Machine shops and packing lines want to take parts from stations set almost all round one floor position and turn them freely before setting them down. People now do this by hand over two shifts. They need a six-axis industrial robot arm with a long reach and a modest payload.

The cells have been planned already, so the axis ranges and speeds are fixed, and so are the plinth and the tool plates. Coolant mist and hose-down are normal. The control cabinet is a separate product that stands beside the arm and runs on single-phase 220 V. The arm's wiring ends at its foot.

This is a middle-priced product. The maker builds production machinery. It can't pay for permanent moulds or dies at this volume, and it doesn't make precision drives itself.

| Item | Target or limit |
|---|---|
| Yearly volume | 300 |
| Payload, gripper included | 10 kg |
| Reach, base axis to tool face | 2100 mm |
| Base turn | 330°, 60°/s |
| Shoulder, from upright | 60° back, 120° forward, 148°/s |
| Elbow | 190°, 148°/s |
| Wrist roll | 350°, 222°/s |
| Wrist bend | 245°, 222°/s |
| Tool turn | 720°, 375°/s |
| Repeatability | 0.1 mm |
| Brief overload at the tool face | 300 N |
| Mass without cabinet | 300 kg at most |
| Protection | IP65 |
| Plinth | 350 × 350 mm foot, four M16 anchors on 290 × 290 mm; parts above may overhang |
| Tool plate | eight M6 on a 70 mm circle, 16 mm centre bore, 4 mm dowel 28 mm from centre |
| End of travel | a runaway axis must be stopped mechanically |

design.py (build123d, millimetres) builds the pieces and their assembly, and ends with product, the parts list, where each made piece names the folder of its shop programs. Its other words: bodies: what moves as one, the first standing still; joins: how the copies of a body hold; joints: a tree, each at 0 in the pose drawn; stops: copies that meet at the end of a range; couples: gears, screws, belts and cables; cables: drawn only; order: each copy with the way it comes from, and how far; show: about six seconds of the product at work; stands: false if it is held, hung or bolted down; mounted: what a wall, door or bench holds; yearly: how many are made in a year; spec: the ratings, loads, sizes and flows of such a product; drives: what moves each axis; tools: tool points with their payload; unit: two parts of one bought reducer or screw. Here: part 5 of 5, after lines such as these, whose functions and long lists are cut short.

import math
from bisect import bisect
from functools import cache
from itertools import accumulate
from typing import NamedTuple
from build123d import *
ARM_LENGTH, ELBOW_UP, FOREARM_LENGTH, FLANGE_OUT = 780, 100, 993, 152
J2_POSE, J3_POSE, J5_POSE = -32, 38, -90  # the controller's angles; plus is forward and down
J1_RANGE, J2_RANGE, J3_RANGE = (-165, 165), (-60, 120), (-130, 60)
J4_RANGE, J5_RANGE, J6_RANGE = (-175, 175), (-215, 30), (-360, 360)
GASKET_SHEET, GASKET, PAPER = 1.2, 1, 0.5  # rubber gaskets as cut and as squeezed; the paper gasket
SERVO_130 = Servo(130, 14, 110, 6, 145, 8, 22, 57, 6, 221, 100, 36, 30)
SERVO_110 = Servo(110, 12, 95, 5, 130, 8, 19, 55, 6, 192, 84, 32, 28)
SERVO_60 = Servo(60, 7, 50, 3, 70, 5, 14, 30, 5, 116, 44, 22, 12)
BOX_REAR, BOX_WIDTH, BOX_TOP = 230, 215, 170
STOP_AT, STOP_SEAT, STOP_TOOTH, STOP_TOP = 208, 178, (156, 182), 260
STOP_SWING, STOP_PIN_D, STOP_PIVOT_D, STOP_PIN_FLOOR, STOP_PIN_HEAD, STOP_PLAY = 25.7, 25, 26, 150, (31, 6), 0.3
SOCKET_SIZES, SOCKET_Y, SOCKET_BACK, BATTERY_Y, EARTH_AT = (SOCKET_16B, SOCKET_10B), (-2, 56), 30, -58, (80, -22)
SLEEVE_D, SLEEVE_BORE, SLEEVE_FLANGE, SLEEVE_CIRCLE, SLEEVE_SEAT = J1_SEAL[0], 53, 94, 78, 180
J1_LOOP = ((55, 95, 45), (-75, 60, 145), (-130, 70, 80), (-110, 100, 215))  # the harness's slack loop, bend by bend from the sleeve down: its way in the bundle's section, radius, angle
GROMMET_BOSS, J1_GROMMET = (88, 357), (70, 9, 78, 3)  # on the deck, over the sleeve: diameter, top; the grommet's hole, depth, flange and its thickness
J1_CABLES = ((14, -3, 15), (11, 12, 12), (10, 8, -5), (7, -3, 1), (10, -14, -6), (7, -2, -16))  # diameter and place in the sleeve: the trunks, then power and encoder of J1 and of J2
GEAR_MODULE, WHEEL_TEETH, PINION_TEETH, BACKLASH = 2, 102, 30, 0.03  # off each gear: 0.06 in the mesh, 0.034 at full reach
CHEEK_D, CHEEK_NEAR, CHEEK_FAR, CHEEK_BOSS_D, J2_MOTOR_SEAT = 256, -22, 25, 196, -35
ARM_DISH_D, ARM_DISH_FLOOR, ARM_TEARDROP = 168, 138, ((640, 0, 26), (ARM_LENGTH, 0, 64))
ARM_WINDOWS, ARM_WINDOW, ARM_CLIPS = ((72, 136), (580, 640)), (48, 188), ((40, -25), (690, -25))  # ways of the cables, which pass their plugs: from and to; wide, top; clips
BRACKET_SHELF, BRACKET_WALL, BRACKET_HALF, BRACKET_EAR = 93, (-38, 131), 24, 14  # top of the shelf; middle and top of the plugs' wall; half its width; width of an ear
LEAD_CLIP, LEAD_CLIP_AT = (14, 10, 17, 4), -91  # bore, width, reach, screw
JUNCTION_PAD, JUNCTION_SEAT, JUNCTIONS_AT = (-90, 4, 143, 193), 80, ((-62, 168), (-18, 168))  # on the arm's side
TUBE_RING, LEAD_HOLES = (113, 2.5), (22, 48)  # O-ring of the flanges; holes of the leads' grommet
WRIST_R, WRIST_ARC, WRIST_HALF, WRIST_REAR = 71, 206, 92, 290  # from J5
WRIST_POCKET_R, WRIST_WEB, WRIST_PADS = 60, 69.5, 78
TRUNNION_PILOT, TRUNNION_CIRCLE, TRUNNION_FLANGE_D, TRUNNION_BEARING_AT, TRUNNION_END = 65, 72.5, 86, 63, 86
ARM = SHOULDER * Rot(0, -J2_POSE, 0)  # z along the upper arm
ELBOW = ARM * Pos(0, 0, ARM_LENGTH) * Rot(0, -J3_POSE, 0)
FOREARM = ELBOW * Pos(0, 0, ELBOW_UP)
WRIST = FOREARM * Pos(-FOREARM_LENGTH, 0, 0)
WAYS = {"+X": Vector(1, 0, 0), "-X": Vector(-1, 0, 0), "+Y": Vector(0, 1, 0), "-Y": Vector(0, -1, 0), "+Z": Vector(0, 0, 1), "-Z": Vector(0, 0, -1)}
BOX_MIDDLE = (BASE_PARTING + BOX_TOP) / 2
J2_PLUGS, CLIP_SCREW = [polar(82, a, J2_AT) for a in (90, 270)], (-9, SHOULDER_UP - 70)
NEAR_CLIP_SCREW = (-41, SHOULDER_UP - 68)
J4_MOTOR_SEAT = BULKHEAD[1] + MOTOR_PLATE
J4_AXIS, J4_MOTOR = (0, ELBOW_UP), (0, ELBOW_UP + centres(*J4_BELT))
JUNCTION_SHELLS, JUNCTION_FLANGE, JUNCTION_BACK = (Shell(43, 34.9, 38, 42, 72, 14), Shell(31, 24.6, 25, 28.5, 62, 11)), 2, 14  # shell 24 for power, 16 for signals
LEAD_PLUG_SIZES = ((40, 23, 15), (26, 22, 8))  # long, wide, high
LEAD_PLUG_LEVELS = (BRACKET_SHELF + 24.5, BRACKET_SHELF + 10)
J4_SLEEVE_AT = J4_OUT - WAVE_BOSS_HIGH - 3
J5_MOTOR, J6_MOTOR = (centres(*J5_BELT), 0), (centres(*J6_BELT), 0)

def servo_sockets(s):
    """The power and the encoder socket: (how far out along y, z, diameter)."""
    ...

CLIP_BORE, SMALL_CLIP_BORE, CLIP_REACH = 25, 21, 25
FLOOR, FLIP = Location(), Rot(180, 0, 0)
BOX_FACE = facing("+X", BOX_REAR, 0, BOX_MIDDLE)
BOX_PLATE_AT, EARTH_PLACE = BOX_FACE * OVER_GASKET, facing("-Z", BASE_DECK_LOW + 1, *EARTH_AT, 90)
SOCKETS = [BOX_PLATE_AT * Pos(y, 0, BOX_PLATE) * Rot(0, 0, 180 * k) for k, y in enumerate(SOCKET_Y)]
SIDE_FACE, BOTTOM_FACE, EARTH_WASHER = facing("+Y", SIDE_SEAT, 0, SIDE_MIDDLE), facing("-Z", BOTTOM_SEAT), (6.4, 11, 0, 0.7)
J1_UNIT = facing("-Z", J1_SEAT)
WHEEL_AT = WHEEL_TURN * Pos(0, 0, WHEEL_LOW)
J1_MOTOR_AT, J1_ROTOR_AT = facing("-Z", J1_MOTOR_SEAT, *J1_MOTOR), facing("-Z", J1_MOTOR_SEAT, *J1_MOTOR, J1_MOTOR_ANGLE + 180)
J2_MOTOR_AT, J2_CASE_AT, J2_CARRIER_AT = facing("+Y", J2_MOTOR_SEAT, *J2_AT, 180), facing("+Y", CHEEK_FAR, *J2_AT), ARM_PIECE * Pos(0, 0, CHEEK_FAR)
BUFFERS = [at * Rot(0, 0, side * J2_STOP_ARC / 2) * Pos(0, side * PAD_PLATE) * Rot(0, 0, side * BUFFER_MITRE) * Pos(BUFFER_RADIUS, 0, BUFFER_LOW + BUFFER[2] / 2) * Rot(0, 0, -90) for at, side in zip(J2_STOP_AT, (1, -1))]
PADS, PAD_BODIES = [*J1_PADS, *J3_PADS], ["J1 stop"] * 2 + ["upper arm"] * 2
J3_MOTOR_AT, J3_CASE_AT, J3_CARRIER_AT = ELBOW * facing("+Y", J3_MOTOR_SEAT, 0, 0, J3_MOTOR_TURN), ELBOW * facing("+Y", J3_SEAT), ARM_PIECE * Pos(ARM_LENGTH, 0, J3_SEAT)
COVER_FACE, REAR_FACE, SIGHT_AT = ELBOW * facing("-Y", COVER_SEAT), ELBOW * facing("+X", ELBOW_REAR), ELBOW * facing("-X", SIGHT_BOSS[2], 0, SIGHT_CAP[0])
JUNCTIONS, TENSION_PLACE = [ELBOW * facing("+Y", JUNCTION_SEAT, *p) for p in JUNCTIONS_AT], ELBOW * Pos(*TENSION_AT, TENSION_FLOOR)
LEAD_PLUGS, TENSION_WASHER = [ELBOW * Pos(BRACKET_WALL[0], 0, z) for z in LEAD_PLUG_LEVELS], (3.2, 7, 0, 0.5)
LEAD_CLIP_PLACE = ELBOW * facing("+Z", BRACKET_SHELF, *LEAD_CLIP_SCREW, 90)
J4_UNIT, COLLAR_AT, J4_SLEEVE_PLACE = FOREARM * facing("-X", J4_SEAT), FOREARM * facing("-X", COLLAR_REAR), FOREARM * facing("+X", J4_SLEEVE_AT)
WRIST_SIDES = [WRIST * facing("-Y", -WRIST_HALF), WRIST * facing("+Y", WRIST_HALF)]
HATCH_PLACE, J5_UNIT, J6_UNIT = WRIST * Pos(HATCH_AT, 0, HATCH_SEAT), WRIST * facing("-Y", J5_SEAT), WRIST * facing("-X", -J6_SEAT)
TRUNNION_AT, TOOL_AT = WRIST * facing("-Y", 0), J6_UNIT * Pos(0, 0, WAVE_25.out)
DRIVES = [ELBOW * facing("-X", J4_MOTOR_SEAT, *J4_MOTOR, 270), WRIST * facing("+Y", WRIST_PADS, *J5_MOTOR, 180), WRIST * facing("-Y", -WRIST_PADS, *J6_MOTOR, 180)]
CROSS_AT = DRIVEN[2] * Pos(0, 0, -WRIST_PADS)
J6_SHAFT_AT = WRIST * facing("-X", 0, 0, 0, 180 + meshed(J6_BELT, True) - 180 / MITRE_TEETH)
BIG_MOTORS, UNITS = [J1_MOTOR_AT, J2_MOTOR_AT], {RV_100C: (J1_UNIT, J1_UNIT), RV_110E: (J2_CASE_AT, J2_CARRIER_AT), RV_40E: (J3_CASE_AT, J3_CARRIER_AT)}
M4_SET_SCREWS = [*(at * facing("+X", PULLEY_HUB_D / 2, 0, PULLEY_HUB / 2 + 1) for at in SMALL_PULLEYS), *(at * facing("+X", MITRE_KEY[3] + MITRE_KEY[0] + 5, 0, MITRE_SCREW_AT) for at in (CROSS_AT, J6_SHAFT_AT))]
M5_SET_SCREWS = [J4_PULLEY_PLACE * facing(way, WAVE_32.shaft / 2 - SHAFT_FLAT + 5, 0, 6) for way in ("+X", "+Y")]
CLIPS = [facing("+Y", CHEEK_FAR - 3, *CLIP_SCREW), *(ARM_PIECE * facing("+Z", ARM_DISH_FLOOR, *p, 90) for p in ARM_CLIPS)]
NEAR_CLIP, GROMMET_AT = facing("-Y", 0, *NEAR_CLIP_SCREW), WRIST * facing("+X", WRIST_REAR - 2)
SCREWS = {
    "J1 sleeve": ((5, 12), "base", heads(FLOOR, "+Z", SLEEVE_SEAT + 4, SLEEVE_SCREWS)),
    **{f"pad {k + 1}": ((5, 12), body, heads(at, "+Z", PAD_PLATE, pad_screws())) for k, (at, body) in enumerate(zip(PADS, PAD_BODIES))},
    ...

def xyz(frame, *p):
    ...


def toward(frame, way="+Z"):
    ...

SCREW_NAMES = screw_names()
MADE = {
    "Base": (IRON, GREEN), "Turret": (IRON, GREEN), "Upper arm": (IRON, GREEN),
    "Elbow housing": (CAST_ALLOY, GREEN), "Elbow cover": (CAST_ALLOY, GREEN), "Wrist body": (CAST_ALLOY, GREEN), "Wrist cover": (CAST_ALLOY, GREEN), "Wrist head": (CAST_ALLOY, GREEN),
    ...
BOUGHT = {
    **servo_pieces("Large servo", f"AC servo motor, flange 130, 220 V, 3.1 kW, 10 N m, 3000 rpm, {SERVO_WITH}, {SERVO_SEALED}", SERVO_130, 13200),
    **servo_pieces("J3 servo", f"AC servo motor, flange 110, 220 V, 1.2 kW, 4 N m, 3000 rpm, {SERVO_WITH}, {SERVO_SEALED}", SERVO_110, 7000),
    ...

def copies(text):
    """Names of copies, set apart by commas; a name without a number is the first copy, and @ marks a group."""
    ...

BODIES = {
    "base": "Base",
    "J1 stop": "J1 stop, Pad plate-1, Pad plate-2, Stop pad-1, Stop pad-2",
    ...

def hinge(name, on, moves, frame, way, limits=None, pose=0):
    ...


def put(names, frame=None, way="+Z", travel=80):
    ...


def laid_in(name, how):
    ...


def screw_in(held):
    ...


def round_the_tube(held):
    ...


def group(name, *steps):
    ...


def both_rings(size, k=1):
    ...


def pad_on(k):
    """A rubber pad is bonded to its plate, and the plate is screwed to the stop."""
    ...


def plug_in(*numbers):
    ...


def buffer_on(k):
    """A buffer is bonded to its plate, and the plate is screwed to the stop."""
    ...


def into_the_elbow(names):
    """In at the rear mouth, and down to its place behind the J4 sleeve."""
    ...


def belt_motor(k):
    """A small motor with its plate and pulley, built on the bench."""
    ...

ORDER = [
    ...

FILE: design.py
    group("turret", put("Turret"), put("Lip seal", FLOOR, "-Z", 115), put("@J1 reducer", FLOOR, "-Z", 110), screw_in("J1 case"), put("J1 dog", FLOOR, "-Z", 70), screw_in("J1 dog")),
    group("pedestal", put("Base"), put("Earth terminal", EARTH_PLACE, travel=10), put("Earth washer", EARTH_PLACE, travel=10), screw_in("earth"), put("J1 cable sleeve", FLOOR, travel=45), screw_in("J1 sleeve"),
          put("J1 sleeve O-ring", FLOOR, travel=160), put("@turret", FLOOR, travel=170), screw_in("J1 carrier"),
          put("Bottom gasket", BOTTOM_FACE, travel=20), put("Bottom plate", BOTTOM_FACE, travel=20), screw_in("bottom plate")),
    put("@pedestal"),
    group("J1 stop", put("J1 stop"), *pad_on(1), *pad_on(2)),
    put("@J1 stop", FLOOR), put("J1 stop pin", FLOOR),
    put("Box gasket", BOX_FACE, travel=20), put("@socket plate", BOX_FACE, travel=40), screw_in("socket plate"), put("J1 grommet", FLOOR, travel=15),
    put("Side gasket", SIDE_FACE, travel=15), put("Side plate", SIDE_FACE, travel=15), screw_in("side plate"),
    put("Motor cable clip", NEAR_CLIP, travel=20), screw_in("near clip"), put("Table gasket", FLOOR, travel=10), put("J1 motor table", FLOOR, travel=30), screw_in("motor table"),
    group("J1 motor", put("Large servo motor-1, Large servo rotor-1"), put("Large motor O-ring-1", J1_MOTOR_AT), put("J1 pinion", J1_MOTOR_AT, travel=50), screw_in("J1 pinion")),
    put("@J1 motor", FLOOR, travel=100), screw_in("J1 motor"),
    group("J2 reducer", put("J2 reducer case, J2 reducer carrier, J2 reducer input gear"), put("J2 case O-ring", FLOOR, "-Y"), put("J2 face O-ring, J2 bore O-ring", FLOOR, "+Y", 10), put("Dowel-2", FLOOR, "+Y", 20)),
    put("@J2 reducer", FLOOR, "+Y"), screw_in("J2 case"),
    group("J2 motor", put("Large servo motor-2, Large servo rotor-2"), put("Large motor O-ring-2", J2_MOTOR_AT)),
    put("@J2 motor", FLOOR, "-Y"), screw_in("J2 motor"), screw_in("J2 input gear"),
    group("forward stop", put("J2 stop-1"), *buffer_on(1)), group("rear stop", put("J2 stop-2"), *buffer_on(2)),
    put("@forward stop", FLOOR, "+Y", 60), put("@rear stop", FLOOR, "+Y", 60), screw_in("J2 stops"), put("Harness clip", CLIPS[0], travel=20), screw_in("harness clip"),
    group("J3 stop", put("J3 stop"), *pad_on(3), *pad_on(4)),
    put("Upper arm", FLOOR, "+Y"), screw_in("J2 output"), put("@J3 stop", FLOOR, "-Y", 40), screw_in("J3 stop"), put("Arm cap", FLOOR, "-Y", 25),
    group("J3 reducer", put("J3 reducer case, J3 reducer carrier, J3 reducer input gear"), put("J3 case O-ring", FLOOR, "-Y", 100), put("J3 face O-ring, J3 bore O-ring", FLOOR, "+Y", 10), put("Dowel-3", FLOOR, "+Y", 20)),
    group("J3 motor", put("J3 servo motor, J3 servo rotor"), put("J3 motor O-ring", J3_MOTOR_AT)),
    group("J4 pulley", put("J4 pulley"), put(both_rings("6812"), ELBOW, "-X", 60), put("Snap ring", ELBOW, "-X", 60)),
    group("J4 reducer", put("J4 reducer housing, J4 reducer output, J4 reducer input"), put("J4 seat O-ring", ELBOW, "+X", 20), put("@J4 pulley", ELBOW, "+X", 20),
          put("Set screw M5x5-1", M5_SET_SCREWS[0], travel=10), put("Set screw M5x5-2", M5_SET_SCREWS[1], travel=10)),
    belt_motor(1),
    group("elbow", put("Elbow housing"), put("@J3 reducer", FLOOR, "+Y", 120), screw_in("J3 case"), put("@J3 motor", FLOOR, "-Y", 120), screw_in("J3 motor"), screw_in("J3 input gear"),
          put("@J4 reducer", ELBOW, "-X", 125), screw_in("J4 unit"), put("Harness junction, Signal junction", FLOOR, "+Y", 30), screw_in("junctions"),
          put("Sight gasket", SIGHT_AT, travel=45), put("Sight cap", SIGHT_AT, travel=45), screw_in("sight cap")),
    put("@elbow", FLOOR, "-Y", 60), screw_in("J3 output"), put("Harness clip-2, Harness clip-3", FLOOR, "+Y", 90), screw_in("arm clips"),
    group("collar", put("Forearm collar"), put("Collar O-ring", ELBOW, "+X", 12)),
    put("J4 cable sleeve", ELBOW, "-X", 185), screw_in("J4 sleeve"), put("Small dowel-1", ELBOW, "-X", 15), put("@collar", ELBOW, "-X", 30), screw_in("collar"), put("Small dowel-2", ELBOW, "-X", 15),
    group("sealed tube", put("Forearm tube"), put("Tube O-ring-1", ELBOW, "+X", 10), put("Tube O-ring-2", ELBOW, "-X", 10), put("Lead grommet", ELBOW, "-X", 15)),
    put("@sealed tube", ELBOW, "-X", 20), *round_the_tube("tube to collar"),
    group("cross shaft", put("Cross shaft"), put(both_rings("6002"), TRUNNION_AT, "-Z", 30), put(both_rings("6002", 2), TRUNNION_AT, travel=40)),
    group("trunnion", put("Trunnion"), put(both_rings("6816", 2), TRUNNION_AT, "-Z", 40), put("@cross shaft", TRUNNION_AT), put("Circlip", TRUNNION_AT, travel=30),
          put("Mitre key-1", CROSS_AT, "+X", 6), put("Mitre gear-1", TRUNNION_AT, "-Z", 25), put("Set screw M4x5-5", M4_SET_SCREWS[4], travel=30), put("Parallel key", CROSS_AT, "+X", 10),
          put("Small pulley-3", TRUNNION_AT, travel=30), put("Set screw M4x5-4", M4_SET_SCREWS[3], travel=15)),
    group("J6 reducer", put("J6 reducer housing, J6 reducer output, J6 reducer input"), put("J6 shaft", J6_UNIT, "-Z", 15), screw_in("J6 shaft"), put(both_rings("6004"), J6_UNIT, "-Z", 45),
          put("J6 seat O-ring", J6_UNIT, "-Z", 80), put("Mitre key-2", J6_SHAFT_AT, "+X", 6), put("Mitre gear-2", J6_UNIT, "-Z", 25), put("Set screw M4x5-6", M4_SET_SCREWS[5], travel=15)),
    group("J5 reducer", put("J5 reducer housing, J5 reducer output, J5 reducer input"), put("J5 pilot O-ring", J5_UNIT, travel=15), put("Small dowel-4", J5_UNIT, travel=15)),
    group("head", put("Wrist head"), *plug_in(10, 11)),
    belt_motor(2), belt_motor(3),
    group("wrist", put("Wrist body"), put("Small dowel-3", WRIST, "+X", 15), put("J5 seal", TRUNNION_AT, travel=50), put("@head", WRIST, "-X", 135), put("@J5 reducer", WRIST, "+Y", 60), screw_in("J5 unit"), screw_in("J5 output"),
          put("@trunnion", TRUNNION_AT, travel=90), screw_in("trunnion"), put("@J6 reducer", J6_UNIT, travel=90), screw_in("J6 unit"),
          put("J5 pulley", WRIST, "+Y", 15), screw_in("J5 pulley"),
          put("@J5 motor", WRIST, "+Y", 140), laid_in("J5 belt", "wound"), screw_in("J5 motor plate"), put("@J6 motor", WRIST, "-Y", 140), laid_in("J6 belt", "wound"), screw_in("J6 motor plate")),
    put("@wrist", WRIST, "-X", 20), *round_the_tube("tube to wrist"),
    group("lead bracket", put("Lead bracket"), put("Lead plug, Signal plug", ELBOW, "+X", 25), put("Lead clip", LEAD_CLIP_PLACE, travel=45), screw_in("lead clip")),
    into_the_elbow("@lead bracket"), screw_in("lead bracket"),
    put("@J4 motor", ELBOW, "+X", 160), laid_in("J4 belt", "wound"), put("Tension washer", TENSION_PLACE, travel=10), screw_in("J4 tension"), screw_in("J4 motor plate"),
    *plug_in(*range(1, 10)),
    put("Elbow gasket", COVER_FACE, travel=150), put("Elbow cover", COVER_FACE, travel=150), screw_in("elbow cover"),
    put("Rear gasket", REAR_FACE, travel=10), put("Rear cover", REAR_FACE, travel=25), screw_in("rear cover"),
    *[step for k, side in enumerate(("near", "far")) for step in (put(f"Wrist gasket-{k + 1}", WRIST_SIDES[k], travel=25), put(f"Wrist cover-{k + 1}", WRIST_SIDES[k], travel=25), screw_in(f"{side} wrist cover"))],
    put("Hatch gasket", WRIST, travel=15), put("Wrist hatch", WRIST, travel=15), screw_in("hatch"), put("Tool flange", J6_UNIT, travel=15), screw_in("tool flange"),
]

# The cabinet (not drawn) holds the breaker, the fuses, the six drivers, the brake outputs and the two-channel stop circuit, which cuts the drivers and lets the brakes close.
# Rails: motor phases, 220 V from the drivers: J1 and J2 13 A (39 A peak), J3 5 A (15), J4 to J6 2.8 A (8.4) each, on the Base socket (16 B), with the earth core;
#        brakes, 24 V from the cabinet's brake outputs: 0.9 A on J1 and J2, 0.6 A on J3, 0.3 A on J4 to J6, in the same cables;
#        encoders, 5 V 0.15 A each with an RS-485 pair to their driver, on the Signal socket (10 B); their turn counters, 3.6 V from the Encoder battery.
# J1 and J2 each have a power cable (4 x 2.5 + 2 x 0.5 mm2) and an encoder cable of their own. J3 to J6 share two trunk cables (power: 4 x 1 + 12 x 0.5 + 8 x 0.25 mm2; signal),
# which end at the Harness junction (power) and the Signal junction; from there a power lead and an encoder lead run to each motor, those of J5 and J6 by way of the Lead plug (power) and the Signal plug.
# The earth core reaches each motor's case, and the base by a wire and screw of its own. Every power and encoder cable has a braided screen, clamped all round in the glands
# of the base sockets and in the junctions' backshells, and carried through the lead plugs on poles of its own; each RS-485 pair is twisted.
# Nothing grips the six cables of J1 between the sockets' glands and the J1 grommet: they lie in a slack loop round the pedestal, and twist over that whole length.
# A loose, greased sleeve of polyamide braid keeps the loop together and saves it from chafing; it is not drawn
J1_CABLE = "screened robot cable with PUR sheath, rated for torsion of +-360 degrees a metre"


def via(body, frame, *stops):
    """Points of a cable on one body: (x, y, z, direction) in a frame."""
    return [[body, xyz(frame, *stop[:3]), toward(frame, stop[3])] for stop in stops]


def sidestep(start, end, way):
    """Stops that take a cable aside in two like arcs; it runs along way at both ends."""
    chord = (Vector(end) - Vector(start)).normalized()
    return (*start, way), (*(Vector(start) + Vector(end)) / 2, tuple(2 * chord.dot(WAYS[way]) * chord - WAYS[way])), (*end, way)


def cable(d, *runs, finish="black rubber", name=None):
    return {"d": d, "finish": finish, **({"bought": name} if name else {}), "through": [stop for run in runs for stop in run]}


def at_gland(socket, gland, way="-Z"):
    return via("base", SOCKETS[socket], (0, SOCKET_SIZES[socket].glands[gland][0], -SOCKET_BACK, way))


def j1_loop():
    """Sections of the harness, from the box once round the pedestal and up to the J1 sleeve; z lies along the cables."""
    sections = [Pos(0, 0, SLEEVE_SEAT)]
    for way, radius, angle in J1_LOOP:
        count = math.ceil(angle / 45)
        step = Rot(0, 0, way) * Pos(radius, 0, 0) * Rot(0, -angle / count, 0) * Pos(-radius, 0, 0) * Rot(0, 0, -way)
        for _ in range(count):
            sections.append(sections[-1] * step)
    return sections[::-1]


def through_j1(socket, gland, u, v):
    """From a gland of a base socket round the slack loop and up through the J1 sleeve, free to twist in both, to the grommet."""
    loop = [stop for at in j1_loop() for stop in via("base", at, (u, v, 0, "+Z"))]
    return at_gland(socket, gland) + loop + via("turret", FLOOR, (u, v, GROMMET_BOSS[1] - J1_GROMMET[1], "+Z"), (u, v, GROMMET_BOSS[1] + J1_GROMMET[3], "+Z"))

def trunk(socket, side):
    """Up the far side of the turret, in a loop to the J2 axis, through the upper arm, and in a loop from the J3 axis to the junction. side: where it lies beside its twin."""
    d, u, v = J1_CABLES[socket]
    s, clip, held = side * (CLIP_BORE - d) / 2, CLIP_SCREW[0] + CLIP_REACH, CLIP_BORE / 2 + 2
    (x, z), (low, _), (high, _) = JUNCTIONS_AT[socket], *ARM_CLIPS
    return cable(d, through_j1(socket, 0, u, v),
                 via("turret", FLOOR, *sidestep((u, v, GROMMET_BOSS[1] + J1_GROMMET[3]), (clip + s, CHEEK_FAR - 3 + held, CLIP_SCREW[1] - 8), "+Z")[1:],
                     (clip + s, CHEEK_FAR - 3 + held, CLIP_SCREW[1] + 8, "+Z"), (18 + s, 90, 492, (0.05, 1, 0)), (14 + s, 168, 476, (-0.35, 1, -0.3)), (-38 + s / 2, 240 + s / 2, 466 - s, (-1, 0.6, 0.1)), (-112, 256, 476 - s, (-1, -0.15, 0.2))),
                 via("upper arm", ARM, (0.7 * s, 202, -19 - 0.7 * s, (-0.1, -1, 0.2)), (s, ARM_DISH_FLOOR + held, low - 6, "+Z"), (s, ARM_DISH_FLOOR + held, low + 30, "+Z"), (s - 8, 180, 230, "+Z"), (s - 12, 182, 520, "+Z"),
                     (s - 2, 170, 610, (0.08, -0.22, 1)), (s, ARM_DISH_FLOOR + held, high - 8, "+Z"), (s, ARM_DISH_FLOOR + held, high + 10, "+Z"), (s, 208, ARM_LENGTH - 12, (0, 1, 0.45))),
                 via("elbow", ELBOW, (x / 4 + 4 + s, 258, 72, (x / 170, 0, 1)), (x, 190, z - 4, (0, -1, 0.2)), (x, JUNCTION_SEAT + JUNCTION_SHELLS[socket].length, z, "-Y")), name=J1_CABLE)


def from_junction(k, u, v):
    return via("elbow", ELBOW, (JUNCTIONS_AT[k][0] + u, JUNCTION_SEAT - JUNCTION_BACK, JUNCTIONS_AT[k][1] + v, "-Y"))


def to_lead_plug(k, y, u, v, *way):
    """From a junction in a loop to the rear of a lead plug."""
    return cable(6, from_junction(k, u, v), via("elbow", ELBOW, *way), via("elbow", LEAD_PLUGS[k], (LEAD_PLUG_SIZES[k][0] / 2, y, 0, "-X")))


def wrist_lead(drive, side, y):
    """From a lead plug through the clip, the J4 sleeve and the tube, over or under the J6 motor, to a socket of the J5 or J6 motor."""
    x, at = (J5_MOTOR[0], WRIST_PADS + servo_sockets(SERVO_60)[0][1]) if drive == 5 else (J6_MOTOR[0], -WRIST_PADS - servo_sockets(SERVO_60)[0][1])
    over = [(J6_MOTOR[0] + 28, 0.6 * at, 35 * side, (-1, -0.2, 0)), (J6_MOTOR[0] - 28, at, 35 * side, "-X")] if drive == 5 else []
    plug = (BRACKET_WALL[0] - LEAD_PLUG_SIZES[side < 0][0] / 2, y, LEAD_PLUG_LEVELS[side < 0] - 2 * (side > 0))
    rear, front = [(LEAD_CLIP_AT + end * LEAD_CLIP[1] / 2, math.copysign(3, y), BRACKET_SHELF + LEAD_CLIP[0] / 2 + 2 + 3 * side) for end in (1, -1)]
    return cable(6, via("elbow", ELBOW, *sidestep(plug, rear, "-X"), (*front, "-X")), via("forearm", FOREARM, (J4_SLEEVE_AT - 10, y, 5 * side, "-X")),
                 via("forearm", WRIST, *[(WRIST_REAR + k, math.copysign(LEAD_HOLES[0] / 2, y), side * LEAD_HOLES[1] / 2, "-X") for k in (8, -4)], *over, (x + SERVO_60.plug / 2, at, 26 * side, "-X")))


def j4_lead(k, u, v, *way):
    side = (1, -1)[k]
    return cable(6, from_junction(k, u, v), via("elbow", ELBOW, *way, (J4_MOTOR_SEAT - servo_sockets(SERVO_60)[0][1], side * SERVO_60.square / 2, J4_MOTOR[1], (0, -side, 0))))


def j3_lead(d, k, u, v, *way):
    """Down the wall, under the lead bracket and through the cover's lobe."""
    out, z, _ = servo_sockets(SERVO_110)[k]
    return cable(d, from_junction(k, u, v), via("elbow", ELBOW, *way),
                 via("elbow", J3_MOTOR_AT, (9 * k - 4, 146, -62, "-Z"), (9 * k - 4, 144 - 12 * k, z + 36, (0, -0.15 - 0.3 * k, -1)), (0, out, z, "-Y")))


def motor_cable(motor, k, in_clip, way):
    """Through the clip on the fin and along the frame of the J1 or J2 motor to the side entry of a socket."""
    (out, z, plug), (d, u, v) = servo_sockets(SERVO_130)[k], J1_CABLES[2 + 2 * motor + k]
    clip = [(NEAR_CLIP_SCREW[0] + CLIP_REACH + in_clip[0], in_clip[1] - SMALL_CLIP_BORE / 2 - 2, NEAR_CLIP_SCREW[1] + step, "+Z") for step in (-8, 8)]
    return cable(d, through_j1(k, 1 + (motor == k), u, v), via("turret", FLOOR, *clip, *way), via("turret", BIG_MOTORS[motor], (-plug / 2, out - 16 + 11 * k, z, "+X")), name=J1_CABLE)


CABLES = [
    trunk(0, -1), trunk(1, 1),
    motor_cable(0, 0, (5.3, 0), [(-28, -48, 486, (-0.4, -1, 0.5)), (-39, -100, 506, (0, -1, 0.35)), (-39, -168, 530, (0.05, -1, 0.4))]),
    motor_cable(0, 1, (0, 6.8), [(-30, -42, 506, (-0.25, -0.9, 1)), (-37, -90, 548, (0, -1, 0.7)), (-37, -160, 588, (0.05, -1, 0.5))]),
    motor_cable(1, 0, (-5.3, 0), [(-48, -52, 488, (-0.7, -1, 0.45)), (-94, -132, 515, (-0.3, -0.9, 0.6)), (-103, -170, 556, (-0.4, -0.4, 1))]),
    motor_cable(1, 1, (0, -6.8), [(-42, -50, 470, (-0.7, -1, 0.1)), (-88, -165, 485, (-0.3, -1, 0.4)), (-104, -228, 535, (-0.4, -0.6, 1))]),
    j3_lead(8, 0, -8, -11, (-70, 33, 132, (0, -0.3, -1)), (-80, 29, 90, (-0.3, -0.5, -1)), (-98, -27, 72, (-0.3, -1, 0))),
    j3_lead(6, 1, -9, -2, (-39, 34, 123, (-0.5, -0.1, -1)), (-64, 27, 88, (-1, -0.8, -0.9)), (-84, 0, 82, (-0.7, -1, -0.2)), (-111, -39, 76, (-0.6, -1, -0.2))),
    j4_lead(0, -14, 3, (-67, 48, 172, (1, -0.8, 0.2)), (7, 48, 184, (1, -0.8, 0.2))),
    j4_lead(1, 1, -2, (-18, 39, 160, (-0.1, -1, -0.8)), (-19, 3, 152, (-0.3, -1, 0)), (-12, -52, 163, (1, -0.6, 0.9)), (8, -49, 179, (1, 1, 0.9))),
    to_lead_plug(0, 5, -8, -1, (-60, 47, 166, (1, -0.7, -0.1)), (-12, 33, 161, (1, -0.1, -0.6)), (5, 25, 136, (0.1, -0.5, -1)), (0, 13, 122, (-0.9, -1, -0.7))),
    to_lead_plug(0, -5, 10, -11, (-30, 36, 149, (1, -0.3, 0)), (8, 13, 141, (0.3, -1, -0.8)), (1, -3, 125, (-1, -0.5, -0.8))),
    to_lead_plug(1, 5, 1, -9, (-5, 31, 132, (0.6, -1, -1)), (-8, 10, 109, (-1, -0.7, -0.9))),
    to_lead_plug(1, -5, 7, -6, (-5, 34, 144, (0.1, -1, -0.6)), (-2, 1, 117, (-0.5, -0.5, -1))),
    wrist_lead(5, 1, -5), wrist_lead(5, -1, -5), wrist_lead(6, 1, 5), wrist_lead(6, -1, 5),
    cable(3, via("base", FLOOR, (BOX_REAR + GASKET - 22, BATTERY_Y, BOX_MIDDLE - 24, "-X"), (185, -30, 44, (-0.3, 1, -0.4)), (178, 30, 44, (0, 1, 0.2))), at_gland(1, 3, "+Z")),
    cable(4, at_gland(0, 3), via("base", FLOOR, (122, 6, 132, (-1, 0.2, 0.3)), (87, 16, 154, (-0.8, -0.2, 0.7))), via("base", EARTH_PLACE, (18, 0, 5, "-X")), finish="#9ab820 plastic"),
]

product = {
    "name": "Six-axis industrial robot arm",
    "yearly": 300,
    "pieces": {**{name: {"folder": name.lower().replace(" ", "_"), "material": material, "finish": finish} for name, (material, finish) in MADE.items()}, **BOUGHT},
    "bodies": {body: copies(names) + [name for held, (_, on, _) in SCREWS.items() if on == body for name in SCREW_NAMES[held]] for body, names in BODIES.items()},
    "joins": [
        *[[*copies(pair), "press"] for pair in (
            "Bearing 6816 inner ring-1, J1 reducer centre gear", "Bearing 6812 inner ring, J4 pulley", "Bearing 6816 inner ring-2, Trunnion", "Bearing 6002 inner ring-1, Cross shaft",
            "Bearing 6002 inner ring-2, Cross shaft", "Bearing 6004 inner ring, J6 shaft", "Lip seal, Turret", "J5 seal, Wrist body", "J1 stop pin, Base", "Lead grommet, Forearm tube", "J1 grommet, Turret",
            "Dowel-1, J1 reducer carrier", "Dowel-2, J2 reducer carrier", "Dowel-3, J3 reducer carrier",
            "Small dowel-1, J4 reducer output", "Small dowel-2, Forearm collar", "Small dowel-3, Wrist body", "Small dowel-4, J5 reducer output")],
        *[[f"Stop pad-{k + 1}", f"Pad plate-{k + 1}", "glue"] for k in range(len(PADS))],
        *[[f"J2 buffer-{k + 1}", f"Buffer plate-{k + 1}", "glue"] for k in range(len(BUFFERS))],
        ["Lead plug-1", "Lead bracket-1", "snap"], ["Signal plug-1", "Lead bracket-1", "snap"],
        ["Circlip-1", "Trunnion-1", "snap"], ["Snap ring-1", "J4 pulley-1", "snap"], ["Arm cap-1", "Upper arm-1", "snap"],
    ],
    "joints": [
        hinge("J1", "base", "turret", J1_UNIT, "-Z", J1_RANGE),
        hinge("J2", "turret", "upper arm", J2_CASE_AT, "-Z", J2_RANGE, J2_POSE),
        hinge("J3", "upper arm", "elbow", J3_CASE_AT, "-Z", J3_RANGE, J3_POSE),
        hinge("J4", "elbow", "forearm", J4_UNIT, "+Z", J4_RANGE),
        hinge("J5", "forearm", "head", WRIST, "-Y", J5_RANGE, J5_POSE),
        hinge("J6", "head", "flange", J6_UNIT, "+Z", J6_RANGE),
        hinge("J1 centre gear", "turret", "J1 centre gear", WHEEL_AT, "+Z"), hinge("J1 rotor", "turret", "J1 rotor", J1_MOTOR_AT, "-Z"),
        hinge("J2 rotor", "turret", "J2 rotor", J2_MOTOR_AT, "-Z"), hinge("J3 rotor", "elbow", "J3 rotor", J3_MOTOR_AT, "-Z"),
        hinge("J4 input", "elbow", "J4 input", J4_UNIT, "+Z"), hinge("J4 rotor", "elbow", "J4 rotor", DRIVES[0], "+Z"),
        hinge("J5 input", "forearm", "J5 input", J5_UNIT, "+Z"), hinge("J5 rotor", "forearm", "J5 rotor", DRIVES[1], "-Z"),
        hinge("J6 input", "head", "J6 input", J6_UNIT, "+Z"), hinge("cross shaft", "head", "cross shaft", TRUNNION_AT * Pos(0, 0, TRUNNION_BEARING_AT), "+Z"),
        hinge("J6 rotor", "forearm", "J6 rotor", DRIVES[2], "+Z"),
        hinge("J1 stop", "base", "J1 stop", Pos(STOP_AT, 0, STOP_SEAT), "+Z", (-STOP_SWING, STOP_SWING)),
    ],
    "stops": [{"joint": "J1 stop", "at": side * STOP_SWING, "between": [pad, "Base-1"]} for side, pad in ((1, "Stop pad-1"), (-1, "Stop pad-2"))],
    "couples": [
        {"follows": "J1 centre gear", "drive": "J1", "ratio": 36.75, "between": copies("J1 reducer centre gear, J1 reducer carrier"), "unit": True},
        {"follows": "J1 rotor", "drive": "J1 centre gear", "ratio": -WHEEL_TEETH / PINION_TEETH, "between": copies("J1 pinion, J1 gear wheel")},
        {"follows": "J2 rotor", "drive": "J2", "ratio": 121, "between": copies("J2 reducer input gear, J2 reducer carrier"), "unit": True},
        {"follows": "J3 rotor", "drive": "J3", "ratio": -121, "between": copies("J3 reducer input gear, J3 reducer carrier"), "unit": True},
        *[{"follows": f"{joint} input", "drive": joint, "ratio": -50, "between": copies(f"{joint} reducer input, {joint} reducer output"), "unit": True} for joint in ("J4", "J5", "J6")],
        {"follows": "J4 rotor", "drive": "J4 input", "between": copies("Small pulley-1, J4 pulley"), "belt": "J4 belt-1"},
        {"follows": "J5 rotor", "drive": "J5 input", "between": copies("Small pulley-2, J5 pulley"), "belt": "J5 belt-1"},
        {"follows": "cross shaft", "drive": "J6 input", "ratio": -1, "between": copies("Mitre gear-1, Mitre gear-2")},
        # The J6 rotor also turns by 25/27 of each turn of J5, which the controller makes up for; a couple has only one drive
        {"follows": "J6 rotor", "drive": "cross shaft", "between": copies("J6 motor pulley, Small pulley-3"), "belt": "J6 belt-1"},
    ],
    # Rated and peak torque: the lesser of motor x ratio x efficiency (0.8 cycloidal, 0.7 strain wave) and the reducer's own rating.
    "drives": [
        {"joint": "J1", "by": copies("Large servo motor-1, Large servo rotor-1"), "rated": 980, "peak": 2450, "speed": 60, "brake": True},
        {"joint": "J2", "by": copies("Large servo motor-2, Large servo rotor-2"), "rated": 968, "peak": 2690, "speed": 148, "brake": True},
        {"joint": "J3", "by": copies("J3 servo motor, J3 servo rotor"), "rated": 387, "peak": 1029, "speed": 148, "brake": True},
        {"joint": "J4", "by": copies("Small servo motor-1, Small servo rotor-1"), "rated": 71, "peak": 213, "speed": 222, "brake": True},
        {"joint": "J5", "by": copies("Small servo motor-2, Small servo rotor-2"), "rated": 39, "peak": 98, "speed": 222, "brake": True},
        {"joint": "J6", "by": copies("Small servo motor-3, Small servo rotor-3"), "rated": 39, "peak": 98, "speed": 375, "brake": True, "with": "J5"},
    ],
    "tools": [{"on": "Tool flange-1", "at": xyz(WRIST, -FLANGE_OUT, 0, 0), "payload_kg": 10}],
    "cables": CABLES,
    "order": ORDER,
    "show": [
        {"move": {"J1": -50, "J2": 62, "J3": -32, "J5": 54}, "seconds": 1.3},
        {"move": {"J2": 84, "J3": -34, "J5": 34, "J6": 90}, "seconds": 0.6},
        {"move": {"J2": 40, "J3": -60, "J5": 20}, "seconds": 0.7},
        {"move": {"J1": 40, "J3": -85, "J4": 170, "J5": -50, "J6": -200}, "seconds": 1.5},
        {"move": {"J1": 75, "J2": 84, "J3": -34, "J4": 0, "J5": 34, "J6": -90}, "seconds": 1},
        {"move": {"J1": 0, "J2": 0, "J3": 0, "J5": 0, "J6": 0}, "seconds": 1.3},
    ],
    "stands": False,
    "mounted": ["Base-1"],
    "spec": {"grams": 261000, "volts": 220, "ip": 65, "mates": [["Base-1", "holes 290"], ["Tool flange-1", "PCD 70"]],
             "loads": [{"on": "Tool flange-1", "newtons": 300, "way": [0, 0, -1], "at": xyz(WRIST, -FLANGE_OUT, 0, 0)}]},
}
